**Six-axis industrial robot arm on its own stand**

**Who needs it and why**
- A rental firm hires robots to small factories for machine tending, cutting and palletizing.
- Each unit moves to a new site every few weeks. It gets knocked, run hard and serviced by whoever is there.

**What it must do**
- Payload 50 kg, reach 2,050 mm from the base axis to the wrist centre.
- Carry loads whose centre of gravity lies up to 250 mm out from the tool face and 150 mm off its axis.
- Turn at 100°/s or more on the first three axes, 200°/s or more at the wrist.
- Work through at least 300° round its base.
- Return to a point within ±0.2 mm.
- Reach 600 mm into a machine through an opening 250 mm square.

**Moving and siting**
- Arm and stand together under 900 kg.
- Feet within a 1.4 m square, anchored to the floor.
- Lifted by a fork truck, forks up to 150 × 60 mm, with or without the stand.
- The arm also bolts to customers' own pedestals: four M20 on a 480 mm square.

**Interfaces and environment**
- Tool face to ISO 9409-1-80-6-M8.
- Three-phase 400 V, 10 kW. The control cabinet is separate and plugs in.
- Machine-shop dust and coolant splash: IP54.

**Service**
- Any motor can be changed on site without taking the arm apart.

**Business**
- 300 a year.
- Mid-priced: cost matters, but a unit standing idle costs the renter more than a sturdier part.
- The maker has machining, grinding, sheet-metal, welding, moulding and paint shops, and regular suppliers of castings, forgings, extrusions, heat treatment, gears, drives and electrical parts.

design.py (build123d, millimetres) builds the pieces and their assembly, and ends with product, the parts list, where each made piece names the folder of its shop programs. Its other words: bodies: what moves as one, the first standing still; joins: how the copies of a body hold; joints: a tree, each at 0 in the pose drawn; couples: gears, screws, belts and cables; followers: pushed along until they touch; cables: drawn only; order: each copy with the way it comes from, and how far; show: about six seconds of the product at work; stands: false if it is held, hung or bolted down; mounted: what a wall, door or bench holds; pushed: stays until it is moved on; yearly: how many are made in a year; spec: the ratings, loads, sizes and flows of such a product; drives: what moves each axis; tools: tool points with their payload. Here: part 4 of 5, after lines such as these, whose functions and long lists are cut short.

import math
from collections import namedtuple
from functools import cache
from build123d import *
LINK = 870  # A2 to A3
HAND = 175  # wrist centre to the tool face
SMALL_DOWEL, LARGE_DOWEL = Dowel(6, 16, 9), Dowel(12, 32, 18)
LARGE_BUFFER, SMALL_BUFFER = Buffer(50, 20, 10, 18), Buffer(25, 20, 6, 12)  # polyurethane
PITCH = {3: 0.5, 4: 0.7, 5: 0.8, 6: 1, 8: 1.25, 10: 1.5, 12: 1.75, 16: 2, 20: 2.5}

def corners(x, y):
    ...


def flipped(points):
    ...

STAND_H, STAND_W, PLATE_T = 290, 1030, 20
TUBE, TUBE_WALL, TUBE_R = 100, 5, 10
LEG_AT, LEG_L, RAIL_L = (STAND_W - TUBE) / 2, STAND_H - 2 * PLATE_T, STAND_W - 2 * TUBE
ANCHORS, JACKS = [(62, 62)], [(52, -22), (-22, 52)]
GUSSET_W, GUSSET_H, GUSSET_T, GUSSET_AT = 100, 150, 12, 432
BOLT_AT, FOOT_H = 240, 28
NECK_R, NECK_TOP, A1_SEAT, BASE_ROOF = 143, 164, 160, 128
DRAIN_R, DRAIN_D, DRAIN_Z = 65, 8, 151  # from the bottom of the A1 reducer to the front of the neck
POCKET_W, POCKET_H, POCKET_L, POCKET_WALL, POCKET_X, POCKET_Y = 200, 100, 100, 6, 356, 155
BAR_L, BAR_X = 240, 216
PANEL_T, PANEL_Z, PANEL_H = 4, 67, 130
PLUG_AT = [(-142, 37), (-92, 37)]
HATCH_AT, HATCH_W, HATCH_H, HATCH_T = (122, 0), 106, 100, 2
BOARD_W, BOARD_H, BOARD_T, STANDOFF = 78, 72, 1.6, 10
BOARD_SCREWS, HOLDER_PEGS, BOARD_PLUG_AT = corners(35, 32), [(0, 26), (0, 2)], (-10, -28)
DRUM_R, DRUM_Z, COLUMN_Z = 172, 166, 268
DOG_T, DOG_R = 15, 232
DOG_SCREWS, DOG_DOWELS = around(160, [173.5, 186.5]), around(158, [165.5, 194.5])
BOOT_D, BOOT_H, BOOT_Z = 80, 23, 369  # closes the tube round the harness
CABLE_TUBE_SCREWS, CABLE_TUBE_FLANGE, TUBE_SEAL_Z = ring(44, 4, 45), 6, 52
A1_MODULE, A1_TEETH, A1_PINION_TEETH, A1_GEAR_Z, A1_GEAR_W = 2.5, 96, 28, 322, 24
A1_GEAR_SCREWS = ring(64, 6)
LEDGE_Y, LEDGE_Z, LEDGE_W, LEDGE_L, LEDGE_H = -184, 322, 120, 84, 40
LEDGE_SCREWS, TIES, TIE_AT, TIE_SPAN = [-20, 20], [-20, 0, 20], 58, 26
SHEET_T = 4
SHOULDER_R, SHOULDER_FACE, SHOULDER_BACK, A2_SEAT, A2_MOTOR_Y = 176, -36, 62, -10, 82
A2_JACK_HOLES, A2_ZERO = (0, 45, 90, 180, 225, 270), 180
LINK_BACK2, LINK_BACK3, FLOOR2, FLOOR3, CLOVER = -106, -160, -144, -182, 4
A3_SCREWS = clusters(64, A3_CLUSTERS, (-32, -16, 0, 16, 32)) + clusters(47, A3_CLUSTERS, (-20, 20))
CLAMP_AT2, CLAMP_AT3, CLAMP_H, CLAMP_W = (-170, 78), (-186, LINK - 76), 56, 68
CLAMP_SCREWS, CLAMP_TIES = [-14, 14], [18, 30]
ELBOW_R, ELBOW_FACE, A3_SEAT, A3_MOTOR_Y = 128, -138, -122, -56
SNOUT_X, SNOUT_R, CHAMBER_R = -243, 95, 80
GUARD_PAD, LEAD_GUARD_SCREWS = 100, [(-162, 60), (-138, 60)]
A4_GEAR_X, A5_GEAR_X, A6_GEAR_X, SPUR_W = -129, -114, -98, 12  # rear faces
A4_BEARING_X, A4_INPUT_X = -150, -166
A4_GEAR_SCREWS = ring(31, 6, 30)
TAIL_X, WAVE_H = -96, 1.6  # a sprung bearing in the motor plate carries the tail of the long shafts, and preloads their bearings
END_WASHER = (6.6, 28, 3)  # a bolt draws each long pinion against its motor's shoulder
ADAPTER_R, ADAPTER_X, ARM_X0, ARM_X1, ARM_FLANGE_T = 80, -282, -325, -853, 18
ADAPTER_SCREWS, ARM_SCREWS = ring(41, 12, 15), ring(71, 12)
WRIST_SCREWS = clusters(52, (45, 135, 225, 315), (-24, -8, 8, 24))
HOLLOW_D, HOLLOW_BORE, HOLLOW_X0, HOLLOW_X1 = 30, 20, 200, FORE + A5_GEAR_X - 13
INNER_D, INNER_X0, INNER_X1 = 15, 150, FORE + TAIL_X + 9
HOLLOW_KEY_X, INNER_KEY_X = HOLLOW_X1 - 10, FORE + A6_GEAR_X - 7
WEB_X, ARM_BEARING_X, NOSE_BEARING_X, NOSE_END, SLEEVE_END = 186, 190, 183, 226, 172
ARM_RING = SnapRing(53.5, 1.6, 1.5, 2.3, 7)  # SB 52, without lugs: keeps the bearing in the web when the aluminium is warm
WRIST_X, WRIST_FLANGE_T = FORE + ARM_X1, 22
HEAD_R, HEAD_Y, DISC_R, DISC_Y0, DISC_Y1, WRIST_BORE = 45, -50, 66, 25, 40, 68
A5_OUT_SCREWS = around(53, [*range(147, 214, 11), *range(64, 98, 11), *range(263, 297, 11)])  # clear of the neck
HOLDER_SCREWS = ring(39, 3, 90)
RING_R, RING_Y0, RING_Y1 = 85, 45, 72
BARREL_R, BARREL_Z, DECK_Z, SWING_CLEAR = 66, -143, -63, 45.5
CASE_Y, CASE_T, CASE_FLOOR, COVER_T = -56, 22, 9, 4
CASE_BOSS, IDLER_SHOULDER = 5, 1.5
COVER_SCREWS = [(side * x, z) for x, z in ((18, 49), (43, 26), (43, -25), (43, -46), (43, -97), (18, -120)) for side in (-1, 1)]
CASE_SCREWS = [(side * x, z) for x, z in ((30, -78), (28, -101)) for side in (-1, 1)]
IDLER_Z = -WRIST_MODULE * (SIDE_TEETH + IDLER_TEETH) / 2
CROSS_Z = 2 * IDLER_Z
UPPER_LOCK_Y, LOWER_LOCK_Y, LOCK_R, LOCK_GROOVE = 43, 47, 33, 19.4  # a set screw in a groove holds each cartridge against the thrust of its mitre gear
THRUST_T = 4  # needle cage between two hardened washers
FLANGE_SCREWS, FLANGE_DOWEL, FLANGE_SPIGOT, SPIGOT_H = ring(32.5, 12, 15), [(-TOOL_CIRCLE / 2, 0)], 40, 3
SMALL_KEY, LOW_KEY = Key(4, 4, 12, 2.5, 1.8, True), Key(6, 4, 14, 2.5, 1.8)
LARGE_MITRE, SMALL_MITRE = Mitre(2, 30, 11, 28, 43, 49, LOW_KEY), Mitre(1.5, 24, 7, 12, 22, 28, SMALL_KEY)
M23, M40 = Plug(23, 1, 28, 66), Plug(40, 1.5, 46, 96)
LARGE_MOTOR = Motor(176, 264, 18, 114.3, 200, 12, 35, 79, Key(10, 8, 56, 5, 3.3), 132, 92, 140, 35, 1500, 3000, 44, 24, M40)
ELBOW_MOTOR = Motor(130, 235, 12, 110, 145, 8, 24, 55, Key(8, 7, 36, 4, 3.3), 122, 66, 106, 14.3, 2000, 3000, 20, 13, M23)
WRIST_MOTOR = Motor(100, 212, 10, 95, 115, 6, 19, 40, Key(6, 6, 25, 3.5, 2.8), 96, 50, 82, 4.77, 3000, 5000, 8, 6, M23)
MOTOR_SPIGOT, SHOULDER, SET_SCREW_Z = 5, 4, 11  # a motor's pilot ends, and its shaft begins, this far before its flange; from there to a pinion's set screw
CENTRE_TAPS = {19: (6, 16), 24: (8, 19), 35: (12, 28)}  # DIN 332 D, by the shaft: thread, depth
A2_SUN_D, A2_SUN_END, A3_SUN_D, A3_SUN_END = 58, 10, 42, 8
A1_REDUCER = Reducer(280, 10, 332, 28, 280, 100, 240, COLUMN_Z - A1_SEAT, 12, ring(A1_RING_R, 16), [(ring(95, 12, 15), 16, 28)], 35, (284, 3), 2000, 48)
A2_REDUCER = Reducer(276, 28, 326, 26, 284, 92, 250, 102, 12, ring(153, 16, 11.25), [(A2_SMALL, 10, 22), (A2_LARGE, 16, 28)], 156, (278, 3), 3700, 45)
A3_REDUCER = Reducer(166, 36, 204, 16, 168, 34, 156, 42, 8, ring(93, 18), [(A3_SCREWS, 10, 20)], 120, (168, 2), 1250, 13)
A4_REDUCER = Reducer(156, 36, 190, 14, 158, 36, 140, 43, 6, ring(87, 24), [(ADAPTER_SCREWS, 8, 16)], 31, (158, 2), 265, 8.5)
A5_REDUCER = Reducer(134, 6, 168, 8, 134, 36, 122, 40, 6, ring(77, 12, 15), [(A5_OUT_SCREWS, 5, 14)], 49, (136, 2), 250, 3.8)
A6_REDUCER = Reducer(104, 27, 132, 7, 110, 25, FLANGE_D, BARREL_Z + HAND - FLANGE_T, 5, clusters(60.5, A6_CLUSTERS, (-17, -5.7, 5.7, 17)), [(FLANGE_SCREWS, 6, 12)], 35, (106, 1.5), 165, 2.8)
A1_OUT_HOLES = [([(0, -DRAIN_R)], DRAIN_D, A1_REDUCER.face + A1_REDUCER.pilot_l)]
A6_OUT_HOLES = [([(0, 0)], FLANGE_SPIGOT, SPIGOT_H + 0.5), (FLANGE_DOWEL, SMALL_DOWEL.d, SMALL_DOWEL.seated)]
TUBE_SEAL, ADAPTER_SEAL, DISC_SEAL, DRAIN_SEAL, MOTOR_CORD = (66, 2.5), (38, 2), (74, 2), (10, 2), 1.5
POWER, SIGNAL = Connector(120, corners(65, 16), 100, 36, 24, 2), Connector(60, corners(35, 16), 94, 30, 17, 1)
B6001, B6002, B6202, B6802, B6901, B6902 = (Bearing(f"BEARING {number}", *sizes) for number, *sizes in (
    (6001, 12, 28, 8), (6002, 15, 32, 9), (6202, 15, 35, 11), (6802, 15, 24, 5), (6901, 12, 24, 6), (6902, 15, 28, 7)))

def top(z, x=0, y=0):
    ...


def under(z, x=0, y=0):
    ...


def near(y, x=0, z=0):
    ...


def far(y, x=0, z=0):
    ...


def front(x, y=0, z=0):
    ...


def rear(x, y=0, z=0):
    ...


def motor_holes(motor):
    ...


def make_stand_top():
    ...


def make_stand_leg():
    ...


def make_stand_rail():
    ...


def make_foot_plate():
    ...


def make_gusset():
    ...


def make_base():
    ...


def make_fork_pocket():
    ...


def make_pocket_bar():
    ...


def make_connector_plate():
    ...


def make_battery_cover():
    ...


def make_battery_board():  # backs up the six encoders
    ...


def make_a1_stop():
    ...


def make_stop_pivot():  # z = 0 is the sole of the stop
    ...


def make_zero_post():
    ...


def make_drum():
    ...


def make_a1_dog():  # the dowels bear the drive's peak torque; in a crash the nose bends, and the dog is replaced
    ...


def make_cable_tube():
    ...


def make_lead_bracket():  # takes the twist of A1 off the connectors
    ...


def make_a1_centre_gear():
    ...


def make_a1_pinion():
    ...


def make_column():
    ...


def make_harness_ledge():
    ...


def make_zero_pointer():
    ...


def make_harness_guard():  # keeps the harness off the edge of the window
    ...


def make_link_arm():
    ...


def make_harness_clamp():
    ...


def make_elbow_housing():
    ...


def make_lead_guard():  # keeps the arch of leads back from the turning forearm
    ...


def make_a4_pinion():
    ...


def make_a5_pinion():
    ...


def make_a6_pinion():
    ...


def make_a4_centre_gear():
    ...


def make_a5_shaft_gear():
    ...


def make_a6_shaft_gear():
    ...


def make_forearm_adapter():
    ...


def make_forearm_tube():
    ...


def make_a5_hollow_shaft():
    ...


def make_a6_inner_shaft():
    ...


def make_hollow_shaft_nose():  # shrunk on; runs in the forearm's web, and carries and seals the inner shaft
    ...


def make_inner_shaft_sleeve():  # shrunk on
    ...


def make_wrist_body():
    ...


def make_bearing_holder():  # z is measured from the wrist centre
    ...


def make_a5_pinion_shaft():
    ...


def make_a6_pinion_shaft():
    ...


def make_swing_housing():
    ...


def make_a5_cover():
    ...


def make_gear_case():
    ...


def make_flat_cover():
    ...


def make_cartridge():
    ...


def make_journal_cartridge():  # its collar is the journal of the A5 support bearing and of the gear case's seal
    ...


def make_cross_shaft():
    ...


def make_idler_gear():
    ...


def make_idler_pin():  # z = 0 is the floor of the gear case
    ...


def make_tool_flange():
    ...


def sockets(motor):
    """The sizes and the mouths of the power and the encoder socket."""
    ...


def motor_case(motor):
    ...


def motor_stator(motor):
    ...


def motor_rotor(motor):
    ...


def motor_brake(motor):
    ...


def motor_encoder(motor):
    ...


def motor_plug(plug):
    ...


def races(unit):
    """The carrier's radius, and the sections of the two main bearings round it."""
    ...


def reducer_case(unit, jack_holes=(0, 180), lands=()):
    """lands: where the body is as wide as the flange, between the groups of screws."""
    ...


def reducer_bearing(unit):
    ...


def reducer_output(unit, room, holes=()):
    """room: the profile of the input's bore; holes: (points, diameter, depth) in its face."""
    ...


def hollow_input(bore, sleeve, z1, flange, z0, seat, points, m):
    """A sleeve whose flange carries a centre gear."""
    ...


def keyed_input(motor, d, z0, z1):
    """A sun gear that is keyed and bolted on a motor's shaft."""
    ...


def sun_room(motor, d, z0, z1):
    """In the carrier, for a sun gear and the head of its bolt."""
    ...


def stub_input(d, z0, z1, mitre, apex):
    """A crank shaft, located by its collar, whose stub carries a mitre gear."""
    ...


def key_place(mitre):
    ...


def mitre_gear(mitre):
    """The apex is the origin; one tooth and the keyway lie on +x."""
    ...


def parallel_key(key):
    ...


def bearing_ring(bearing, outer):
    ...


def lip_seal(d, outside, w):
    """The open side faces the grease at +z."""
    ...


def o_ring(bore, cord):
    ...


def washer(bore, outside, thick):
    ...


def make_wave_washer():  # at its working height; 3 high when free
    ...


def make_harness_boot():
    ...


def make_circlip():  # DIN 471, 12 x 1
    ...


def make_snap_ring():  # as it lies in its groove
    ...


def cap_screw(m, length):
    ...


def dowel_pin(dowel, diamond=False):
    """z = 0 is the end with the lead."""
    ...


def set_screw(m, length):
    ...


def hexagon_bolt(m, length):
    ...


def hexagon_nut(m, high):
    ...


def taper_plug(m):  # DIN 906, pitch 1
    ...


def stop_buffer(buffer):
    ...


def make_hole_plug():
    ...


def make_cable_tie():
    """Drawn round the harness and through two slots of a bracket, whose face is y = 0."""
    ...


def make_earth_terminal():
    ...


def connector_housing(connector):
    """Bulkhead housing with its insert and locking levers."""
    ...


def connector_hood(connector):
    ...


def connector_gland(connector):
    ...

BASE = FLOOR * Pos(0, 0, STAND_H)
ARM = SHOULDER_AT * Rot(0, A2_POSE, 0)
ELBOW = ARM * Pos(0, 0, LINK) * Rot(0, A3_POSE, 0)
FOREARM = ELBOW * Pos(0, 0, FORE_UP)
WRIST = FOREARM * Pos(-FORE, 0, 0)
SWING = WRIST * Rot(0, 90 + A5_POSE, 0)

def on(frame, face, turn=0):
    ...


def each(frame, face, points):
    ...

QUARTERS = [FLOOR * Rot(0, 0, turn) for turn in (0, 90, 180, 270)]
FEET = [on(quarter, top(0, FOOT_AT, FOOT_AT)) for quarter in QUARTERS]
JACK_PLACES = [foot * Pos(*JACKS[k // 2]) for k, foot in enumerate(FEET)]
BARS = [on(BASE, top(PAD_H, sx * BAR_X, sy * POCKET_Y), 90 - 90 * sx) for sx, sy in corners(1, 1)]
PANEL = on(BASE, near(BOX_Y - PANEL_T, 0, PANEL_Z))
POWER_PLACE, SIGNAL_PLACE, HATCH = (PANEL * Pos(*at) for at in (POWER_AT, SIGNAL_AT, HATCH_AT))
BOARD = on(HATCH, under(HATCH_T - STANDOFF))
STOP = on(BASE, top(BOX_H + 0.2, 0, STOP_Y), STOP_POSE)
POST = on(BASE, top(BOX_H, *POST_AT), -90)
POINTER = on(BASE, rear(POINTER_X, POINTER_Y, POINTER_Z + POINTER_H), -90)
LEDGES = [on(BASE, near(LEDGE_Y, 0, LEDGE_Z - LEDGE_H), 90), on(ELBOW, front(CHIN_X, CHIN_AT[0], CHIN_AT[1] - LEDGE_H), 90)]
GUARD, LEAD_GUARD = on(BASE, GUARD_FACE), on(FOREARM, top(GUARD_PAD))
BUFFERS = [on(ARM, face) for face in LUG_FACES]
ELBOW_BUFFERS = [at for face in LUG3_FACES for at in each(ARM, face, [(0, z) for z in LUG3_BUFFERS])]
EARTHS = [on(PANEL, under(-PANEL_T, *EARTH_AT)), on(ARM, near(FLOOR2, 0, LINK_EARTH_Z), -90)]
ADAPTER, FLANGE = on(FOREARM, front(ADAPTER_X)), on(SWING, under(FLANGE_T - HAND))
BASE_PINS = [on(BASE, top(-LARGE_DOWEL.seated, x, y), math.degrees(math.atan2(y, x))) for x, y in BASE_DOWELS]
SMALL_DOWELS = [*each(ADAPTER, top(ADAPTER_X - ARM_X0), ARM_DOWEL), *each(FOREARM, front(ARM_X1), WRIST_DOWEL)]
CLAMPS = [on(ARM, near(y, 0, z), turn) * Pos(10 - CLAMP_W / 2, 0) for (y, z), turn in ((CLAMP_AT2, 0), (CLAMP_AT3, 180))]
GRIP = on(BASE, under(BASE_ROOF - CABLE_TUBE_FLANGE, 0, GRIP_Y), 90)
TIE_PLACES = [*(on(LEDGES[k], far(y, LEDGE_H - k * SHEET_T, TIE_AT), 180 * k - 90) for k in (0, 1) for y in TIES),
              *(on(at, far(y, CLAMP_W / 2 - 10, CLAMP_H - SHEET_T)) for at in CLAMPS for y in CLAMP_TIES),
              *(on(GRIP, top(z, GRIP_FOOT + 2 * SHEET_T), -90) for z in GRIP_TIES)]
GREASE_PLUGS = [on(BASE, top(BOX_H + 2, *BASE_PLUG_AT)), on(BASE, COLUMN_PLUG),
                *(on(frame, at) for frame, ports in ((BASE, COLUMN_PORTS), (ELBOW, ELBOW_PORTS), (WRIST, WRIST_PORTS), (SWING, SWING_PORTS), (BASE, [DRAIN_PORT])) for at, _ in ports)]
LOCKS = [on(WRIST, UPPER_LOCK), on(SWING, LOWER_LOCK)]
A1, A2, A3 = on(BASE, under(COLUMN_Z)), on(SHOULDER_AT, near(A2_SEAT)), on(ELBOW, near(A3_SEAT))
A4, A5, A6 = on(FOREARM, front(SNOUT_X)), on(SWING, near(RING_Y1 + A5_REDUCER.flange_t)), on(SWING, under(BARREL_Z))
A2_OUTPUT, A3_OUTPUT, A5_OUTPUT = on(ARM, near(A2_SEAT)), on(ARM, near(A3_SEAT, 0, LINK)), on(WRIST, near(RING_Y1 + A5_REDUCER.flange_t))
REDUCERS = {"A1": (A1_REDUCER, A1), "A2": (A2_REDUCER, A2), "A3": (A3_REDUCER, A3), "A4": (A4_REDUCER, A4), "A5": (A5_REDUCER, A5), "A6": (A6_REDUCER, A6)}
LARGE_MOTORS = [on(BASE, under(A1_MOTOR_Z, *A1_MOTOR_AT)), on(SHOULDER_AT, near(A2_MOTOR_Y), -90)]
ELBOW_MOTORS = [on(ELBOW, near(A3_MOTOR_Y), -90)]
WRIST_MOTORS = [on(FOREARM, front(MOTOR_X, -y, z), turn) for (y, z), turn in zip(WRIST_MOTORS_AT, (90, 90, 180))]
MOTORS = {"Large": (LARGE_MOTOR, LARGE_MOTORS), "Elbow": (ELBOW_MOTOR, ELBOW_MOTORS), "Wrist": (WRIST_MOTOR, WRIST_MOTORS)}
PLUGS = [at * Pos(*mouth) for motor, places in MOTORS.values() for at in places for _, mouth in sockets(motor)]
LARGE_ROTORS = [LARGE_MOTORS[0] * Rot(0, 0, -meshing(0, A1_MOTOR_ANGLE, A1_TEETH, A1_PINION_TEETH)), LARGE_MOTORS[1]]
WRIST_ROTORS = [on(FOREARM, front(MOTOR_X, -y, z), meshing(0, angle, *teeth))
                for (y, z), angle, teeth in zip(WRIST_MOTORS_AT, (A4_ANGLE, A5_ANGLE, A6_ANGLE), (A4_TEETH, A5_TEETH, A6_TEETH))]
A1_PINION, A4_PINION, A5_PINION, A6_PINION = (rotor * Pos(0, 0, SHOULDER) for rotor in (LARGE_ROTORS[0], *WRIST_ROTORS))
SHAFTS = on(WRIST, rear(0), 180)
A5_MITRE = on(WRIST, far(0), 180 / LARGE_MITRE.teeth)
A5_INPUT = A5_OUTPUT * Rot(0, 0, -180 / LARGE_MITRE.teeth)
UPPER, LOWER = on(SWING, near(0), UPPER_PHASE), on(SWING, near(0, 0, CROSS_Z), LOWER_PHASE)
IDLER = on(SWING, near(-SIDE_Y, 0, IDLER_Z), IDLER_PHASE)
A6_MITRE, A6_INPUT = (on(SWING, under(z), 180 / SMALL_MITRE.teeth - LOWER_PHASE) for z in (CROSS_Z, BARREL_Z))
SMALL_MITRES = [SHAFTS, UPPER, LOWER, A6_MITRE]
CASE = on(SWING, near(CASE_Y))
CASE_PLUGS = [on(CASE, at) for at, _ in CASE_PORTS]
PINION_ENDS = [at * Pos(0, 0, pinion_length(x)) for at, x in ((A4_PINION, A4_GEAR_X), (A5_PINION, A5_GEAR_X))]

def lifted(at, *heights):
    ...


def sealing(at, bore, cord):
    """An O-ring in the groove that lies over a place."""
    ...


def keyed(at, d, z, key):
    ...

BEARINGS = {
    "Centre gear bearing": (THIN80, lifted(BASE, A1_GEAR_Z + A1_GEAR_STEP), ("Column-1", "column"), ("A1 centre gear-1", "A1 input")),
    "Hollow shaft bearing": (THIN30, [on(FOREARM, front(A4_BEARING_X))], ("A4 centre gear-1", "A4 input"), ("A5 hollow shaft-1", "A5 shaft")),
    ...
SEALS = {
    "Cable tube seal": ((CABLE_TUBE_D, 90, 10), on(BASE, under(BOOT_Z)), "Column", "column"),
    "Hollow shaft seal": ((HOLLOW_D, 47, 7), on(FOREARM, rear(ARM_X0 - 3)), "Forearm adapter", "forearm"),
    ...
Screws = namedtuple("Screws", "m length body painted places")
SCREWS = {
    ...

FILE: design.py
    "A3 output screw": Screws(10, 35, "link arm", True, each(ARM, near(FLOOR3, 0, LINK), A3_SCREWS)),
    "Harness clamp screw": Screws(6, 12, "link arm", True, [on(ARM, near(y - SHEET_T, x, z)) for y, z in (CLAMP_AT2, CLAMP_AT3) for x in CLAMP_SCREWS]),
    "A3 reducer screw": Screws(8, 30, "elbow", True, each(A3, top(A3_REDUCER.flange_t), A3_REDUCER.holes)),
    "A3 motor screw": Screws(8, 25, "elbow", False, each(ELBOW_MOTORS[0], under(-ELBOW_MOTOR.flange), motor_holes(ELBOW_MOTOR))),
    "A4 reducer screw": Screws(6, 25, "elbow", True, each(A4, top(A4_REDUCER.flange_t), A4_REDUCER.holes)),
    "Wrist motor screw": Screws(6, 20, "elbow", False, [at for motor in WRIST_MOTORS for at in each(motor, under(-WRIST_MOTOR.flange), motor_holes(WRIST_MOTOR))]),
    "Elbow ledge screw": Screws(6, 12, "elbow", True, each(LEDGES[1], top(SHEET_T), [(LEDGE_H - 28, y) for y in LEDGE_SCREWS])),
    "Lead guard screw": Screws(5, 10, "elbow", True, each(LEAD_GUARD, top(SHEET_T), LEAD_GUARD_SCREWS)),
    "A2 draw bolt": Screws(12, 45, "A2 rotor", False, lifted(A2, A2_SUN_END)),
    "A3 draw bolt": Screws(8, 35, "A3 rotor", False, lifted(A3, A3_SUN_END)),
    "A4 draw bolt": Screws(6, 45, "A4 rotor", False, lifted(PINION_ENDS[0], END_WASHER[2])),
    "A5 draw bolt": Screws(6, 30, "A5 rotor", False, lifted(PINION_ENDS[1], END_WASHER[2])),
    "A4 gear screw": Screws(5, 40, "A4 input", False, each(FOREARM, rear(A4_GEAR_X - 5.5), A4_GEAR_SCREWS)),
    "A4 output screw": Screws(8, 30, "forearm", False, each(FOREARM, front(SNOUT_X - A4_REDUCER.face - 16), ADAPTER_SCREWS)),
    "Forearm screw": Screws(8, 35, "forearm", True, each(FOREARM, front(ARM_X0 - ARM_FLANGE_T), ARM_SCREWS)),
    "Wrist screw": Screws(6, 30, "forearm", True, each(FOREARM, rear(ARM_X1 + ARM_FLANGE_T), WRIST_SCREWS)),
    "Holder screw": Screws(4, 12, "forearm", False, each(WRIST, rear(WRIST_X - 0.5), flipped(HOLDER_SCREWS))),
    "A5 output screw": Screws(5, 25, "forearm", True, each(WRIST, near(DISC_Y0 + 2), A5_OUT_SCREWS)),
    "A5 cover screw": Screws(6, 30, "swing", True, each(SWING, far(RING_Y1 + A5_REDUCER.flange_t + 8), A5_REDUCER.holes)),
    "A6 reducer screw": Screws(5, 20, "swing", True, each(A6, top(A6_REDUCER.flange_t), A6_REDUCER.holes)),
    "Gear case screw": Screws(6, 20, "swing", False, each(CASE, top(CASE_FLOOR), CASE_SCREWS)),
    "Flat cover screw": Screws(5, 12, "swing", True, each(CASE, top(CASE_T + COVER_T), COVER_SCREWS)),
    "Tool flange screw": Screws(6, 16, "flange", False, each(SWING, under(7 - HAND), FLANGE_SCREWS)),
}


def screws(name):
    m, length, _, _, places = SCREWS[name]
    return [at * cap_screw(m, length) for at in places]


def rings(name, outer):
    return [at * bearing_ring(BEARINGS[name][0], outer) for at in BEARINGS[name][1]]


def seal(name):
    return SEALS[name][1] * lip_seal(*SEALS[name][0])


def main_bearings(axis):
    unit, at = REDUCERS[axis]
    return [place * reducer_bearing(unit) for place in lifted(at, *[section[0][1] for section in races(unit)[1]])]


if __name__ == "__main__":
    leg, rail, foot, gusset, bar, pocket = make_stand_leg(), make_stand_rail(), make_foot_plate(), make_gusset(), make_pocket_bar(), make_fork_pocket()
    ledge, clamp, cross_shaft, tie, grease_plug = make_harness_ledge(), make_harness_clamp(), make_cross_shaft(), make_cable_tie(), taper_plug(10)
    assembly = Compound(children=[
        BASE * Pos(0, 0, -PLATE_T) * make_stand_top(),  # Stand top-1
        *[quarter * Pos(LEG_AT, LEG_AT, PLATE_T) * leg for quarter in QUARTERS],  # Stand leg
        *[on(quarter, rear(-RAIL_L / 2, LEG_AT, STAND_H - PLATE_T - TUBE / 2)) * rail for quarter in QUARTERS],  # Stand rail
        *[at * foot for at in FEET],  # Foot plate
        *[on(quarter, face) * gusset for quarter in QUARTERS for face in (near(GUSSET_AT + GUSSET_T / 2, STAND_W / 2, PLATE_T), rear(GUSSET_AT - GUSSET_T / 2, STAND_W / 2, PLATE_T))],  # Gusset
        *[at * Pos(0, 0, 60) * hexagon_bolt(16, 60) for at in JACK_PLACES],  # Levelling screw
        *[at * Pos(0, 0, PLATE_T) * hexagon_nut(16, 14.8) for at in JACK_PLACES],  # Levelling nut
        *[at * hexagon_bolt(20, 100) for at in each(BASE, under(-PLATE_T), corners(BOLT_AT, BOLT_AT))],  # Anchor bolt
        *[at * washer(21, 37, 3) for at in each(BASE, top(FOOT_H), corners(BOLT_AT, BOLT_AT))],  # Anchor washer
        *[at * hexagon_nut(20, 18) for at in each(BASE, top(FOOT_H + 3), corners(BOLT_AT, BOLT_AT))],  # Anchor nut
        BASE_PINS[0] * dowel_pin(LARGE_DOWEL),  # Base dowel-1
        BASE_PINS[1] * dowel_pin(LARGE_DOWEL, diamond=True),  # Diamond pin-1
        BASE * make_base(),  # Base-1
        sealing(on(BASE, under(A1_SEAT, 0, DRAIN_R)), *DRAIN_SEAL),  # Drain O-ring-1
        *[at * bar for at in BARS],  # Pocket bar
        *[on(at, near(POCKET_L / 2, POCKET_X - BAR_X, PLATE_T + POCKET_H / 2)) * pocket for at in BARS],  # Fork pocket
        PANEL * Pos(0, 0, -PANEL_T) * make_connector_plate(),  # Connector plate-1
        POWER_PLACE * connector_housing(POWER),  # Power connector housing-1
        POWER_PLACE * connector_hood(POWER),  # Power connector hood-1
        POWER_PLACE * Pos(0, 0, POWER.length) * connector_gland(POWER),  # Power connector gland-1
        SIGNAL_PLACE * connector_housing(SIGNAL),  # Signal connector housing-1
        SIGNAL_PLACE * connector_hood(SIGNAL),  # Signal connector hood-1
        SIGNAL_PLACE * Pos(0, 0, SIGNAL.length) * connector_gland(SIGNAL),  # Signal connector gland-1
        *[at * make_hole_plug() for at in each(PANEL, top(0), PLUG_AT)],  # Hole plug
        *[at * make_earth_terminal() for at in EARTHS],  # Earth terminal
        *[at * Pos(0, 0, 1) * washer(4.3, 8, 0.5) for at in EARTHS],  # Earth lock washer
        HATCH * make_battery_cover(),  # Battery cover-1
        *[at * washer(3, 4.2, STANDOFF) for at in each(HATCH, under(HATCH_T), BOARD_SCREWS)],  # Standoff
        BOARD * make_battery_board(),  # Battery board-1
        STOP * make_a1_stop(),  # A1 stop-1
        STOP * make_stop_pivot(),  # Stop pivot-1
        POST * make_zero_post(),  # Zero post-1
        BASE * Pos(0, 0, BASE_ROOF) * make_cable_tube(),  # Cable tube-1
        BASE * Pos(0, 0, BASE_ROOF + TUBE_SEAL_Z) * o_ring(*TUBE_SEAL),  # Cable tube O-ring-1
        GRIP * make_lead_bracket(),  # Lead bracket-1
        BASE * make_drum(),  # Drum-1
        BASE * Pos(0, 0, DRUM_Z - DOG_T) * make_a1_dog(),  # A1 dog-1
        *[at * dowel_pin(LARGE_DOWEL) for at in each(BASE, under(DRUM_Z + LARGE_DOWEL.seated), DOG_DOWELS)],  # Dog dowel
        BASE * make_column(),  # Column-1
        BASE * Pos(0, 0, BOOT_Z) * make_harness_boot(),  # Harness boot-1
        GUARD * make_harness_guard(),  # Harness guard-1
        BASE * Pos(0, 0, A1_GEAR_Z) * make_a1_centre_gear(),  # A1 centre gear-1
        A1_PINION * make_a1_pinion(),  # A1 pinion-1
        on(A1_PINION, front(-LARGE_MOTOR.shaft / 2 - 10, 0, SET_SCREW_Z)) * set_screw(8, 10),  # A1 set screw-1
        seal("Cable tube seal"),  # Cable tube seal-1
        POINTER * make_zero_pointer(),  # Zero pointer-1
        *[at * ledge for at in LEDGES],  # Harness ledge
        *[at * tie for at in TIE_PLACES],  # Cable tie
        *[at * stop_buffer(LARGE_BUFFER) for at in BUFFERS],  # Buffer
        *[at * stop_buffer(SMALL_BUFFER) for at in ELBOW_BUFFERS],  # Elbow buffer
        *[at * grease_plug for at in GREASE_PLUGS],  # Grease plug
        ARM * make_link_arm(),  # Link arm-1
        *[at * clamp for at in CLAMPS],  # Harness clamp
        ELBOW * make_elbow_housing(),  # Elbow housing-1
        LEAD_GUARD * make_lead_guard(),  # Lead guard-1
        on(FOREARM, rear(TAIL_X + B6002.width)) * make_wave_washer(),  # Wave washer-1
        *[at * washer(*END_WASHER) for at in PINION_ENDS],  # End washer
        A4_PINION * make_a4_pinion(),  # A4 pinion-1
        A5_PINION * make_a5_pinion(),  # A5 pinion-1
        A6_PINION * make_a6_pinion(),  # A6 pinion-1
        *[on(at, front(-WRIST_MOTOR.shaft / 2 - 8, 0, SET_SCREW_Z)) * set_screw(6, 8) for at in (A4_PINION, A5_PINION, A6_PINION)],  # Wrist set screw
        on(FOREARM, front(A4_GEAR_X)) * make_a4_centre_gear(),  # A4 centre gear-1
        on(FOREARM, front(A5_GEAR_X)) * make_a5_shaft_gear(),  # A5 shaft gear-1
        on(FOREARM, front(A6_GEAR_X)) * make_a6_shaft_gear(),  # A6 shaft gear-1
        ADAPTER * make_forearm_adapter(),  # Forearm adapter-1
        sealing(A4 * Pos(0, 0, A4_REDUCER.face), *ADAPTER_SEAL),  # Adapter O-ring-1
        seal("Hollow shaft seal"),  # Hollow shaft seal-1
        *[at * Pos(0, 0, -SMALL_DOWEL.seated) * dowel_pin(SMALL_DOWEL) for at in SMALL_DOWELS],  # Small dowel
        FOREARM * make_forearm_tube(),  # Forearm tube-1
        SHAFTS * Pos(0, 0, ARM_BEARING_X - ARM_RING.slot) * make_snap_ring(),  # Snap ring-1
        SHAFTS * make_a5_hollow_shaft(),  # A5 hollow shaft-1
        SHAFTS * make_a6_inner_shaft(),  # A6 inner shaft-1
        SHAFTS * make_hollow_shaft_nose(),  # Hollow shaft nose-1
        SHAFTS * make_inner_shaft_sleeve(),  # Inner shaft sleeve-1
        seal("Inner shaft seal"),  # Inner shaft seal-1
        seal("A5 pinion seal"),  # A5 pinion seal-1
        seal("A6 pinion seal"),  # A6 pinion seal-1
        WRIST * make_wrist_body(),  # Wrist body-1
        sealing(on(WRIST, near(DISC_Y1)), *DISC_SEAL),  # Disc O-ring-1
        on(WRIST, rear(0)) * make_bearing_holder(),  # Bearing holder-1
        SHAFTS * make_a5_pinion_shaft(),  # A5 pinion shaft-1
        SHAFTS * make_a6_pinion_shaft(),  # A6 pinion shaft-1
        *[at * mitre_gear(LARGE_MITRE) for at in (SHAFTS, A5_MITRE)],  # Large mitre gear
        *[at * mitre_gear(SMALL_MITRE) for at in SMALL_MITRES],  # Small mitre gear
        *[at * Pos(0, 0, SMALL_MITRE.back) * washer(SMALL_MITRE.bore + 0.1, 15.5, 1) for at in (UPPER, LOWER)],  # Mitre shim
        SHAFTS * Pos(0, 0, SMALL_MITRE.back) * washer(SMALL_MITRE.bore + 0.1, 26, THRUST_T),  # Thrust bearing-1
        *[keyed(at, LARGE_MITRE.bore, key_place(LARGE_MITRE), LOW_KEY) * parallel_key(LOW_KEY) for at in (SHAFTS, A5_MITRE)],  # Large mitre key
        *[keyed(at, SMALL_MITRE.bore, key_place(SMALL_MITRE), SMALL_KEY) * parallel_key(SMALL_KEY) for at in SMALL_MITRES],  # Small mitre key
        keyed(SHAFTS, HOLLOW_D, HOLLOW_KEY_X, LOW_KEY) * parallel_key(LOW_KEY),  # Hollow shaft key-1
        keyed(SHAFTS, INNER_D, INNER_KEY_X, SMALL_KEY) * parallel_key(SMALL_KEY),  # Inner shaft key-1
        SWING * make_swing_housing(),  # Swing housing-1
        on(SWING, far(RING_Y1 + A5_REDUCER.flange_t)) * make_a5_cover(),  # A5 cover-1
        CASE * make_gear_case(),  # Gear case-1
        CASE * Pos(0, 0, CASE_T) * make_flat_cover(),  # Flat cover-1
        seal("Gear case seal"),  # Gear case seal-1
        *[at * taper_plug(8) for at in CASE_PLUGS],  # Case plug
        UPPER * make_journal_cartridge(),  # Journal cartridge-1
        LOWER * make_cartridge(),  # Cartridge-1
        *[at * Pos(0, 0, LOCK_GROOVE + 12 - LOCK_R) * set_screw(5, 12) for at in LOCKS],  # Cartridge set screw
        *[at * cross_shaft for at in (UPPER, LOWER)],  # Cross shaft
        IDLER * make_idler_gear(),  # Idler gear-1
        CASE * Pos(0, IDLER_Z, CASE_FLOOR) * make_idler_pin(),  # Idler pin-1
        IDLER * Pos(0, 0, IDLER_SHOULDER + B6001.width + 0.1) * make_circlip(),  # Circlip-1
        FLANGE * make_tool_flange(),  # Tool flange-1
        FLANGE * Pos(*FLANGE_DOWEL[0], -SMALL_DOWEL.seated) * dowel_pin(SMALL_DOWEL, diamond=True),  # Flange pin-1
        A1 * reducer_case(A1_REDUCER),  # A1 reducer case-1
        A1 * reducer_output(A1_REDUCER, [(0, -10), (56, -10), (56, 68), (35, 68), (35, 106), (36, 110), (0, 110)], A1_OUT_HOLES),  # A1 reducer output-1
        A1 * hollow_input(76, 112, 68, 150, COLUMN_Z - A1_GEAR_Z, 100, A1_GEAR_SCREWS, 8),  # A1 reducer input-1
        *main_bearings("A1"),  # A1 main bearing
        sealing(A1, *A1_REDUCER.oring),  # A1 O-ring-1
        A2 * reducer_case(A2_REDUCER, A2_JACK_HOLES),  # A2 reducer case-1
        A2_OUTPUT * reducer_output(A2_REDUCER, sun_room(LARGE_MOTOR, A2_SUN_D, -30, A2_SUN_END)),  # A2 reducer output-1
        A2 * Rot(0, 0, -90) * keyed_input(LARGE_MOTOR, A2_SUN_D, A2_SEAT - A2_MOTOR_Y + SHOULDER, A2_SUN_END),  # A2 reducer input-1
        *main_bearings("A2"),  # A2 main bearing
        sealing(A2, *A2_REDUCER.oring),  # A2 O-ring-1
        A3 * reducer_case(A3_REDUCER),  # A3 reducer case-1
        A3_OUTPUT * reducer_output(A3_REDUCER, sun_room(ELBOW_MOTOR, A3_SUN_D, -40, A3_SUN_END)),  # A3 reducer output-1
        A3 * Rot(0, 0, -90) * keyed_input(ELBOW_MOTOR, A3_SUN_D, A3_SEAT - A3_MOTOR_Y + SHOULDER, A3_SUN_END),  # A3 reducer input-1
        *main_bearings("A3"),  # A3 main bearing
        sealing(A3, *A3_REDUCER.oring),  # A3 O-ring-1
        A4 * reducer_case(A4_REDUCER),  # A4 reducer case-1
        A4 * reducer_output(A4_REDUCER, [(0, -40), (31, -40), (31, 20), (18, 20), (18, 50), (0, 50)]),  # A4 reducer output-1
        A4 * hollow_input(36, 62, 20, 76, SNOUT_X - A4_INPUT_X, 50, A4_GEAR_SCREWS, 5),  # A4 reducer input-1
        *main_bearings("A4"),  # A4 main bearing
        sealing(A4, *A4_REDUCER.oring),  # A4 O-ring-1
        A5 * reducer_case(A5_REDUCER),  # A5 reducer case-1
        A5_OUTPUT * reducer_output(A5_REDUCER, [(0, -0.05), (22.05, -0.05), (22.05, 8.05), (18, 8.05), (18, 29), (25, 29), (25, 45), (0, 45)]),  # A5 reducer output-1
        A5_INPUT * stub_input(36, 0, 31, LARGE_MITRE, RING_Y1 + A5_REDUCER.flange_t),  # A5 reducer input-1
        *main_bearings("A5"),  # A5 main bearing
        sealing(A5, *A5_REDUCER.oring),  # A5 O-ring-1
        A6 * reducer_case(A6_REDUCER, lands=(0, 90, 180, 270)),  # A6 reducer case-1
        A6 * reducer_output(A6_REDUCER, [(0, -30), (11, -30), (11, -4.05), (15.05, -4.05), (15.05, 4.05), (0, 4.05)], A6_OUT_HOLES),  # A6 reducer output-1
        A6_INPUT * stub_input(22, 4, -25, SMALL_MITRE, BARREL_Z - CROSS_Z),  # A6 reducer input-1
        *main_bearings("A6"),  # A6 main bearing
        sealing(A6, *A6_REDUCER.oring),  # A6 O-ring-1
        *[at * motor_case(LARGE_MOTOR) for at in LARGE_MOTORS],  # Large motor case
        *[at * motor_stator(LARGE_MOTOR) for at in LARGE_MOTORS],  # Large motor stator
        *[at * motor_rotor(LARGE_MOTOR) for at in LARGE_ROTORS],  # Large motor rotor
        *[at * motor_brake(LARGE_MOTOR) for at in LARGE_MOTORS],  # Large motor brake
        *[at * motor_encoder(LARGE_MOTOR) for at in LARGE_MOTORS],  # Large motor encoder
        *[sealing(at, int(LARGE_MOTOR.pilot), MOTOR_CORD) for at in LARGE_MOTORS],  # Large motor O-ring
        *[at * motor_case(ELBOW_MOTOR) for at in ELBOW_MOTORS],  # Elbow motor case
        *[at * motor_stator(ELBOW_MOTOR) for at in ELBOW_MOTORS],  # Elbow motor stator
        *[at * motor_rotor(ELBOW_MOTOR) for at in ELBOW_MOTORS],  # Elbow motor rotor
        *[at * motor_brake(ELBOW_MOTOR) for at in ELBOW_MOTORS],  # Elbow motor brake
        *[at * motor_encoder(ELBOW_MOTOR) for at in ELBOW_MOTORS],  # Elbow motor encoder
        *[sealing(at, int(ELBOW_MOTOR.pilot), MOTOR_CORD) for at in ELBOW_MOTORS],  # Elbow motor O-ring
        *[at * motor_case(WRIST_MOTOR) for at in WRIST_MOTORS],  # Wrist motor case
        *[at * motor_stator(WRIST_MOTOR) for at in WRIST_MOTORS],  # Wrist motor stator
        *[at * motor_rotor(WRIST_MOTOR) for at in WRIST_ROTORS],  # Wrist motor rotor
        *[at * motor_brake(WRIST_MOTOR) for at in WRIST_MOTORS],  # Wrist motor brake
        *[at * motor_encoder(WRIST_MOTOR) for at in WRIST_MOTORS],  # Wrist motor encoder
        *[sealing(at, int(WRIST_MOTOR.pilot), MOTOR_CORD) for at in WRIST_MOTORS],  # Wrist motor O-ring
        *[at * motor_plug(M40) for at in PLUGS[0:4:2]],  # Large power plug
        *[at * motor_plug(M23) for at in PLUGS[4::2]],  # Power plug
        *[at * motor_plug(M23) for at in PLUGS[1::2]],  # Encoder plug
        *rings("Centre gear bearing", True),  # Centre gear bearing outer ring
        *rings("Centre gear bearing", False),  # Centre gear bearing inner ring
        *rings("Hollow shaft bearing", True),  # Hollow shaft bearing outer ring
        *rings("Hollow shaft bearing", False),  # Hollow shaft bearing inner ring
        *rings("Inner shaft bearing", True),  # Inner shaft bearing outer ring
        *rings("Inner shaft bearing", False),  # Inner shaft bearing inner ring
        *rings("A5 pinion bearing", True),  # A5 pinion bearing outer ring
        *rings("A5 pinion bearing", False),  # A5 pinion bearing inner ring
        *rings("Tail bearing", True),  # Tail bearing outer ring
        *rings("Tail bearing", False),  # Tail bearing inner ring
        *rings("Forearm bearing", True),  # Forearm bearing outer ring
        *rings("Forearm bearing", False),  # Forearm bearing inner ring
        *rings("Nose bearing", True),  # Nose bearing outer ring
        *rings("Nose bearing", False),  # Nose bearing inner ring
        *rings("A6 front bearing", True),  # A6 front bearing outer ring
        *rings("A6 front bearing", False),  # A6 front bearing inner ring

        *rings("A6 rear bearing", True),  # A6 rear bearing outer ring
        *rings("A6 rear bearing", False),  # A6 rear bearing inner ring
        *rings("A5 support bearing", True),  # A5 support bearing outer ring
        *rings("A5 support bearing", False),  # A5 support bearing inner ring
        *rings("Upper cross bearing", True),  # Upper cross bearing outer ring
        *rings("Upper cross bearing", False),  # Upper cross bearing inner ring
        *rings("Lower cross bearing", True),  # Lower cross bearing outer ring
        *rings("Lower cross bearing", False),  # Lower cross bearing inner ring
        *rings("Idler bearing", True),  # Idler bearing outer ring
        *rings("Idler bearing", False),  # Idler bearing inner ring
        *screws("Fork pocket screw"),  # Fork pocket screw
        *screws("Connector plate screw"),  # Connector plate screw
        *screws("Connector screw"),  # Connector screw
        *screws("Earth screw"),  # Earth screw
        *screws("Battery cover screw"),  # Battery cover screw
        *screws("Board screw"),  # Board screw
        *screws("Zero post screw"),  # Zero post screw
        *screws("A1 output screw"),  # A1 output screw
        *screws("Cable tube screw"),  # Cable tube screw
        *screws("Column screw"),  # Column screw
        *screws("Drum screw"),  # Drum screw
        *screws("Dog screw"),  # Dog screw
        *screws("A1 gear screw"),  # A1 gear screw
        *screws("A1 motor screw"),  # A1 motor screw
        *screws("A2 motor screw"),  # A2 motor screw
        *screws("A2 reducer screw"),  # A2 reducer screw
        *screws("Foot ledge screw"),  # Foot ledge screw
        *screws("Zero pointer screw"),  # Zero pointer screw
        *screws("Harness guard screw"),  # Harness guard screw
        *screws("Link earth screw"),  # Link earth screw
        *screws("A2 outer screw"),  # A2 outer screw
        *screws("A2 inner screw"),  # A2 inner screw
        *screws("A3 output screw"),  # A3 output screw
        *screws("Harness clamp screw"),  # Harness clamp screw
        *screws("A3 reducer screw"),  # A3 reducer screw
        *screws("A3 motor screw"),  # A3 motor screw
        *screws("A4 reducer screw"),  # A4 reducer screw
        *screws("Wrist motor screw"),  # Wrist motor screw
        *screws("Elbow ledge screw"),  # Elbow ledge screw
        *screws("Lead guard screw"),  # Lead guard screw
        *screws("A2 draw bolt"),  # A2 draw bolt
        *screws("A3 draw bolt"),  # A3 draw bolt
        *screws("A4 draw bolt"),  # A4 draw bolt
        *screws("A5 draw bolt"),  # A5 draw bolt
        *screws("A4 gear screw"),  # A4 gear screw
        *screws("A4 output screw"),  # A4 output screw
        *screws("Forearm screw"),  # Forearm screw
        *screws("Wrist screw"),  # Wrist screw
        *screws("Holder screw"),  # Holder screw
        *screws("A5 output screw"),  # A5 output screw
        *screws("A5 cover screw"),  # A5 cover screw
        *screws("A6 reducer screw"),  # A6 reducer screw
        *screws("Gear case screw"),  # Gear case screw
        *screws("Flat cover screw"),  # Flat cover screw
        *screws("Tool flange screw"),  # Tool flange screw
    ])

# ---------------------------------------------------------------- The product

ORANGE, BLACK, BARE, SLEEVE = "#e2512a paint", "black paint", "#6f6e70 steel", "#666867 fabric"
IRON, LIGHT, BAR = "ductile iron", "aluminium A356", "aluminium 6061-T6"
PLATE, STRONG, GEAR, ALLOY = "mild steel S235", "structural steel S355", "case-hardening steel 16MnCr5", "alloy steel 42CrMo4"
MADE = {
    (PLATE, BARE): ["Stand top", "Stand leg", "Stand rail", "Foot plate", "Gusset"],
    (PLATE, BLACK): ["Fork pocket", "Pocket bar", "Connector plate", "Battery cover", "Zero post", "Lead bracket"],
    (STRONG, BLACK): ["A1 stop", "A1 dog"],
    (PLATE, ORANGE): ["Harness ledge", "Harness clamp", "Zero pointer", "Harness guard", "Lead guard"],
    (IRON, BLACK): ["Base", "Drum"],
    (IRON, ORANGE): ["Column", "Link arm", "Elbow housing", "Wrist body"],
    (LIGHT, ORANGE): ["Forearm tube", "Swing housing"],
    (BAR, ORANGE): ["Forearm adapter", "A5 cover", "Gear case", "Flat cover"],
    (GEAR, "ground steel"): ["A1 centre gear", "A1 pinion", "A4 pinion", "A5 pinion", "A6 pinion", "A4 centre gear", "A5 shaft gear", "A6 shaft gear", "Cross shaft", "Idler gear"],
    ("steel C45", "bright steel"): ["Cable tube", "A5 hollow shaft", "A6 inner shaft", "Bearing holder", "Journal cartridge", "Cartridge", "Idler pin"],
    (ALLOY, "bright steel"): ["A5 pinion shaft", "A6 pinion shaft", "Hollow shaft nose", "Inner shaft sleeve"],
    (ALLOY, "blackened steel"): ["Tool flange", "Stop pivot"],
    ("FR4", "green plastic"): ["Battery board"],
}


def xyz(vector):
    return [round(v, 4) for v in vector]


def point(at, *place):
    return xyz((at * Pos(*place)).position)


def axis(at, way=1):
    return xyz(at.z_axis.direction * way)


def many(name, *numbers):
    """Copies by their numbers; one number counts them."""
    return [f"{name}-{k}" for k in (range(1, numbers[0] + 1) if len(numbers) == 1 else numbers)]


def one(*names):
    return [f"{name}-1" for name in names]


def bought(name, material, finish, grams, threads=()):
    return {"bought": name, "material": material, "finish": finish, "grams": round(grams, 2), **({"threads": list(threads)} if threads else {})}


def thread(male, d, z0, z1, at=(0, 0), pitch=None):
    return {"male": male, "d": d, "pitch": pitch or PITCH[d], "from": [*xyz(at)[:2], z0], "to": [*xyz(at)[:2], z1]}


pieces = {name: {"folder": name.lower().replace(" ", "_"), "material": material, "finish": finish} for (material, finish), names in MADE.items() for name in names}
pieces["Foot plate"]["threads"] = [thread(False, 16, PLATE_T, 0, at) for at in JACKS]
for name, (m, length, _, painted, _) in SCREWS.items():
    pieces[name] = {"bought": f"ISO4762 M{m}x{length}" + " with thread lock" * ("earth" not in name.lower()), "finish": ORANGE if painted else "blackened steel"}
for name, (bearing, *_) in BEARINGS.items():  # all are the sealed kind (2RS), which these names leave out
    grams = 0.002 * (bearing.outside**2 - bearing.bore**2) * bearing.width
    for which in ("outer", "inner"):
        pieces[f"{name} {which} ring"] = bought(bearing.name, "bearing steel", "ground steel", grams) if "thin" in bearing.name else {"bought": bearing.name}
for size, (motor, _) in MOTORS.items():
    name = (f"AC servo motor, {motor.frame} frame, {motor.torque * motor.rpm / 9550:.1f} kW, 400 V, {motor.torque} N m at {motor.rpm} rpm, {motor.top} rpm at most, "
            f"with shaft seal, brake {motor.brake} N m 24 V, thermal protector (PTC) and multi-turn absolute encoder")
    pieces[f"{size} motor O-ring"] = {"bought": f"ORING {int(motor.pilot)}x{MOTOR_CORD}"}
    m, depth = CENTRE_TAPS[motor.shaft]
    threads = {"case": [thread(True, plug.thread, z, z - 12, (x, y), plug.pitch) for plug, (x, y, z) in sockets(motor)],
               "rotor": [thread(False, m, motor.reach, motor.reach - depth)]}
    for part, material, finish, share in (("case", "aluminium", BLACK, 240), ("stator", "copper and electrical steel", "copper", 350), ("rotor", "steel", "bright steel", 280),
                                          ("brake", "steel", "blackened steel", 115), ("encoder", "plastic", "dark grey plastic", 15)):
        pieces[f"{size} motor {part}"] = bought(name, material, finish, share * motor.kg, threads.get(part, ()))
INPUT_TAPS = {"A1": [thread(False, 8, -54, -42, at) for at in A1_GEAR_SCREWS], "A4": [thread(False, 5, -77, -65, at) for at in A4_GEAR_SCREWS]}
for joint, (unit, _) in REDUCERS.items():
    name = f"{'hollow ' * (joint in INPUT_TAPS)}cycloidal reducer {unit.flange} mm, {unit.ratio}:1, {unit.rated} N m, with angular contact main bearings and seal"
    taps = [thread(False, m, unit.face, unit.face - depth, at) for points, m, depth in unit.taps for at in points]
    pieces[f"{joint} reducer case"] = bought(name, "steel", BLACK if joint == "A1" else ORANGE, 380 * unit.kg)
    pieces[f"{joint} reducer output"] = bought(name, "steel", BLACK if joint in ("A1", "A6") else ORANGE, 540 * unit.kg, taps)
    pieces[f"{joint} reducer input"] = bought(name, "steel", "ground steel", (70 if joint in INPUT_TAPS else 26) * unit.kg, INPUT_TAPS.get(joint, ()))
    pieces[f"{joint} main bearing"] = bought(name, "bearing steel", "ground steel", 10 * unit.kg)
    pieces[f"{joint} O-ring"] = {"bought": f"ORING {unit.oring[0]}x{unit.oring[1]}"}
for use, name, grams in (("Power", "modular rectangular connector 24B, 500 V, 6 poles 70 A, 3 poles 40 A, 9 poles 16 A, 12 poles 10 A and earth, IP65, with gland M40", 780),
                         ("Signal", "modular rectangular connector 6B, 50 poles, 50 V 4 A, screened, IP65, with gland M25", 380)):
    for part, material, finish, share in (("housing", "aluminium", "grey paint", 0.45), ("hood", "aluminium", "grey paint", 0.4), ("gland", "brass", "nickel", 0.15)):
        pieces[f"{use} connector {part}"] = bought(name, material, finish, share * grams)
for name, ((d, outside, w), *_) in SEALS.items():
    pieces[name] = bought(f"rotary shaft seal {d} x {outside} x {w}, type A, nbr", "rubber", "black rubber", 0.0017 * (outside**2 - d**2) * w)
for name, buffer, grams in (("Buffer", LARGE_BUFFER, 80), ("Elbow buffer", SMALL_BUFFER, 19)):
    pieces[name] = bought(f"stop buffer {buffer.d} x {buffer.h}, polyurethane 90 Shore A, stud M{buffer.m} x {buffer.stud}", "polyurethane rubber", "black rubber", grams,
                          [thread(True, buffer.m, 0, -buffer.stud)])
for name, dowel in (("Base dowel", LARGE_DOWEL), ("Dog dowel", LARGE_DOWEL), ("Small dowel", SMALL_DOWEL)):
    pieces[name] = bought(f"hardened dowel pin {dowel.d} m6 x {dowel.length}, steel, ISO 8734", "hardened steel, 60 HRC", "ground steel", 0.00616 * dowel.d**2 * dowel.length)
pieces |= {
    "Levelling screw": {"bought": "ISO4017 M16x60"},
    "Levelling nut": {"bought": "ISO4032 M16"},
    "Anchor bolt": {"bought": "ISO4017 M20x100", "finish": "blackened steel"},
    "Anchor washer": {"bought": "ISO7089 M20"},
    "Anchor nut": {"bought": "ISO4032 M20"},
    "Standoff": {"bought": f"STANDOFF M3x{STANDOFF}"},
    "A1 set screw": {"bought": "ISO4026 M8x10 with thread lock"},
    "Wrist set screw": {"bought": "ISO4026 M6x8 with thread lock"},
    "Cartridge set screw": {"bought": "ISO4026 M5x12 with thread lock"},
    **{f"{name} O-ring": {"bought": f"ORING {bore}x{cord}"} for name, (bore, cord) in (("Cable tube", TUBE_SEAL), ("Adapter", ADAPTER_SEAL), ("Disc", DISC_SEAL), ("Drain", DRAIN_SEAL))},
    "Diamond pin": bought("hardened diamond locating pin 12 x 32, steel, shank m6", "hardened steel, 60 HRC", "ground steel", 23),
    "Flange pin": bought("hardened diamond locating pin 6 x 16, steel, shank m6", "hardened steel, 60 HRC", "ground steel", 2.9),
    "Hole plug": bought("thick-panel hole plug 22 mm, flat head 26.5, panel to 4", "pa66", "white plastic", 1.65),
    "Earth terminal": bought("earth lug M4, bare, for 4 mm2", "copper, tinned", "tin", 1.7),
    "Earth lock washer": bought("toothed lock washer DIN 6797 A 4.3", "spring steel", "zinc steel", 0.14),
    "Cable tie": bought("harness tie 4.8 x 250, black nylon, 220 N", "pa66", "black plastic", 1.5),
    "Grease plug": bought("taper screw plug DIN906 M10x1, steel, hexagon socket 5", PLATE, "blackened steel", 3.9, [thread(True, 10, 0, -8, pitch=1)]),
    "Case plug": bought("taper screw plug DIN906 M8x1, steel, hexagon socket 4", PLATE, "blackened steel", 2.6, [thread(True, 8, 0, -8, pitch=1)]),
    "Harness boot": bought("conical cable grommet 80 for a conduit of 44, nbr", "rubber", "black rubber", 24),
    "End washer": bought("shaft end washer 6.6 x 28 x 3, steel", "steel", "blackened steel", 13.7),
    "Wave washer": bought("wave spring washer for a bearing of 32, 31.6 x 26.4 x 0.4, free height 3, 50 N", "spring steel", "blackened spring steel", 0.74) | {"flexible": True},
    "Large power plug": bought("M40 power plug, keyed, 3 phases, earth and brake, 630 V 70 A", "zinc", "#45464a steel", 430, [thread(False, M40.thread, -11, 0, pitch=M40.pitch)]),
    "Power plug": bought("M23 power plug, keyed, 3 phases, earth and brake, 630 V 30 A", "zinc", "#45464a steel", 130, [thread(False, M23.thread, -11, 0, pitch=M23.pitch)]),
    "Encoder plug": bought("M23 signal plug, keyed, 12 poles, shielded", "zinc", "#45464a steel", 110, [thread(False, M23.thread, -11, 0, pitch=M23.pitch)]),
    "Large mitre gear": bought("mitre gear, module 2, 30 teeth, hardened, bore 28 with keyway", GEAR, "ground steel", 230),
    "Small mitre gear": bought("mitre gear, module 1.5, 24 teeth, hardened, bore 12 with keyway", GEAR, "ground steel", 52),
    "Mitre shim": bought("shim ring 12 x 15.5 x 1, steel, ground", "steel", "bright steel", 0.6),
    "Thrust bearing": bought("needle roller thrust cage AXK 1226 with two washers AS 1226, 12 x 26 x 4", "bearing steel", "ground steel", 9),
    "Circlip": bought("shaft circlip DIN 471 12 x 1, groove 11.5 x 1.1", "spring steel", "blackened spring steel", 0.5),
    "Snap ring": bought("bore circlip without lugs (snap ring) SB 52 x 1.5, groove 53.5 x 1.6", "spring steel", "blackened spring steel", 4.2),
    **{name: bought("parallel key DIN6885-3 A 6 x 4 x 14, steel C45", "steel C45", "bright steel", 2.4) for name in ("Large mitre key", "Hollow shaft key")},
    **{name: bought("parallel key DIN6885 B 4 x 4 x 12, steel C45", "steel C45", "bright steel", 1.5) for name in ("Small mitre key", "Inner shaft key")},
}


def stationary(size, k):
    return [f"{size} motor {part}-{k}" for part in ("case", "stator", "brake", "encoder")]


def whole_motor(size, k):
    return [*stationary(size, k), f"{size} motor rotor-{k}"]


def casing(joint):
    return [f"{joint} reducer case-1", *many(f"{joint} main bearing", 2)]


def without_input(joint):
    return [*casing(joint), f"{joint} reducer output-1"]


def whole_reducer(joint):
    return [*without_input(joint), f"{joint} reducer input-1"]


def plugs(*numbers):
    return [plug for k in numbers for plug in (f"Large power plug-{k}" if k < 3 else f"Power plug-{k - 2}", f"Encoder plug-{k}")]


bodies = {
    "base": one("Base", "A1 reducer output"),
    "column": [*one("Column", "Drum", "A1 dog", "Zero pointer", "Harness ledge", "Harness guard", "Harness boot", "A1 O-ring", "A2 O-ring"), *many("Dog dowel", 2), *casing("A1"), *casing("A2"),
               *stationary("Large", 1), *stationary("Large", 2), *plugs(1, 2), *many("Cable tie", 3), *many("Grease plug", 2, 3, 4, 5, 6), *many("Large motor O-ring", 2)],
    "link arm": [*one("Link arm", "A2 reducer output", "A3 reducer output"), *many("Harness clamp", 2), *many("Buffer", 2), *many("Elbow buffer", 4), *many("Cable tie", 7, 8, 9, 10),
                 "Earth terminal-2", "Earth lock washer-2"],
    "elbow": [*one("Elbow housing", "Lead guard", "Wave washer", "A3 O-ring", "A4 O-ring"), *casing("A3"), *casing("A4"), *stationary("Elbow", 1), *(part for k in (1, 2, 3) for part in stationary("Wrist", k)),
              *plugs(3, 4, 5, 6), *many("Cable tie", 4, 5, 6), "Harness ledge-2", *many("Grease plug", 7, 8, 9, 10), "Elbow motor O-ring-1", *many("Wrist motor O-ring", 3)],
    "forearm": [*one("Forearm adapter", "Forearm tube", "Wrist body", "Bearing holder", "Journal cartridge", "A4 reducer output", "A5 reducer output"),
                *one("Adapter O-ring", "Disc O-ring", "Snap ring", "Cartridge set screw"), *many("Grease plug", 11, 12), *many("Small dowel", 2)],
    "swing": [*one("Swing housing", "A5 cover", "Gear case", "Flat cover", "Idler pin", "Circlip", "A5 O-ring", "A6 O-ring", "Cartridge"), *casing("A5"), *casing("A6"),
              "Cartridge set screw-2", *many("Grease plug", 13, 14), *many("Case plug", 2)],
    "flange": one("Tool flange", "A6 reducer output", "Flange pin"),
    "stop": one("A1 stop", "Stop pivot"),
    "A1 rotor": one("Large motor rotor", "A1 pinion", "A1 set screw"),
    "A1 input": one("A1 centre gear", "A1 reducer input"),
    "A2 rotor": ["Large motor rotor-2", "A2 reducer input-1"],
    "A3 rotor": one("Elbow motor rotor", "A3 reducer input"),
    **{f"A{k + 3} rotor": [f"Wrist motor rotor-{k}", f"A{k + 3} pinion-1", f"Wrist set screw-{k}", *[f"End washer-{k}"] * (k < 3)] for k in (1, 2, 3)},
    "A4 input": one("A4 centre gear", "A4 reducer input"),
    "A5 shaft": one("A5 shaft gear", "Hollow shaft key", "A5 hollow shaft", "Hollow shaft nose", "A5 pinion shaft", "Large mitre gear", "Large mitre key"),
    "A5 input": ["A5 reducer input-1", "Large mitre gear-2", "Large mitre key-2"],
    "A6 shaft": one("A6 shaft gear", "Inner shaft key", "A6 inner shaft", "Inner shaft sleeve", "A6 pinion shaft", "Small mitre gear", "Small mitre key", "Thrust bearing"),
    "upper cross shaft": ["Cross shaft-1", "Small mitre gear-2", "Small mitre key-2", "Mitre shim-1"],
    "idler": ["Idler gear-1"],
    "lower cross shaft": ["Cross shaft-2", "Small mitre gear-3", "Small mitre key-3", "Mitre shim-2"],
    "A6 input": ["A6 reducer input-1", "Small mitre gear-4", "Small mitre key-4"],
}
MITRE_SHAFTS = ["A6 pinion shaft-1", "Cross shaft-1", "Cross shaft-2", "A6 reducer input-1"]
# Liquid gasket seals the base on its stand, the connector plate, its hole plugs, the battery cover, bearing holder, gear case, flat cover and the keyway of the A5 shaft gear
# Thread lock seals the screw holes that go through into grease
TIED_TO = [*many("Harness ledge", 1, 1, 1, 2, 2, 2), *many("Harness clamp", 1, 1, 2, 2), *many("Lead bracket", 1, 1)]
joins = [
    *([f"Stand leg-{k}", other, "weld"] for k in range(1, 5) for other in (f"Foot plate-{k}", "Stand top-1", f"Stand rail-{k}", f"Stand rail-{(k + 2) % 4 + 1}")),
    *([f"Stand rail-{k}", "Stand top-1", "weld"] for k in range(1, 5)),
    *([f"Gusset-{k}", f"{other}-{(k + 1) // 2}", "weld"] for k in range(1, 9) for other in ("Stand leg", "Foot plate")),
    *([f"Fork pocket-{k}", f"Pocket bar-{k}", "weld"] for k in range(1, 5)),
    *([name, "Connector plate-1", "snap"] for name in many("Hole plug", 2)),
    *([name, "Battery cover-1", "press"] for name in many("Standoff", 4)),
    *([tie, bracket, "linked"] for tie, bracket in zip(many("Cable tie", len(TIE_PLACES)), TIED_TO)),
    # The press of a gear takes its key's play, and bears the axis's peak torque by itself; a shoulder takes the thrust
    *([gear, shaft, "press"] for gear, shaft in zip(many("Small mitre gear", 4), MITRE_SHAFTS)),
    *([*one(a, b), "press"] for a, b in (
        ("A5 shaft gear", "A5 hollow shaft"), ("Hollow shaft key", "A5 hollow shaft"), ("Hollow shaft nose", "A5 hollow shaft"), ("Large mitre gear", "A5 pinion shaft"),
        ("A6 shaft gear", "A6 inner shaft"), ("Inner shaft key", "A6 inner shaft"), ("Inner shaft sleeve", "A6 inner shaft"), ("Journal cartridge", "Wrist body"),
        ("Cartridge", "Swing housing"), ("Idler pin", "Gear case"), ("Stop pivot", "A1 stop"), ("Harness boot", "Column"), ("Base dowel", "Stand top"), ("Diamond pin", "Stand top"))),
    *([*one(name, holder), "press"] for name, (_, _, holder, _) in SEALS.items()),
    *([dowel, seat, "press"] for dowel, seat in zip(many("Dog dowel", 2) + many("Small dowel", 2) + one("Flange pin"), one("Drum", "Drum", "Forearm adapter", "Forearm tube", "A6 reducer output"))),
    *([key, shaft, "press"] for key, shaft in zip(many("Small mitre key", 4) + many("Large mitre key", 2), MITRE_SHAFTS + one("A5 pinion shaft", "A5 reducer input"))),
    ["Large mitre gear-2", "A5 reducer input-1", "press"],
    ["Circlip-1", "Idler pin-1", "snap"],
    ["Snap ring-1", "Forearm tube-1", "snap"],
]
for name, group in SCREWS.items():
    bodies[group.body] += many(name, len(group.places))
for name, (*_, body) in SEALS.items():
    bodies[body] += one(name)
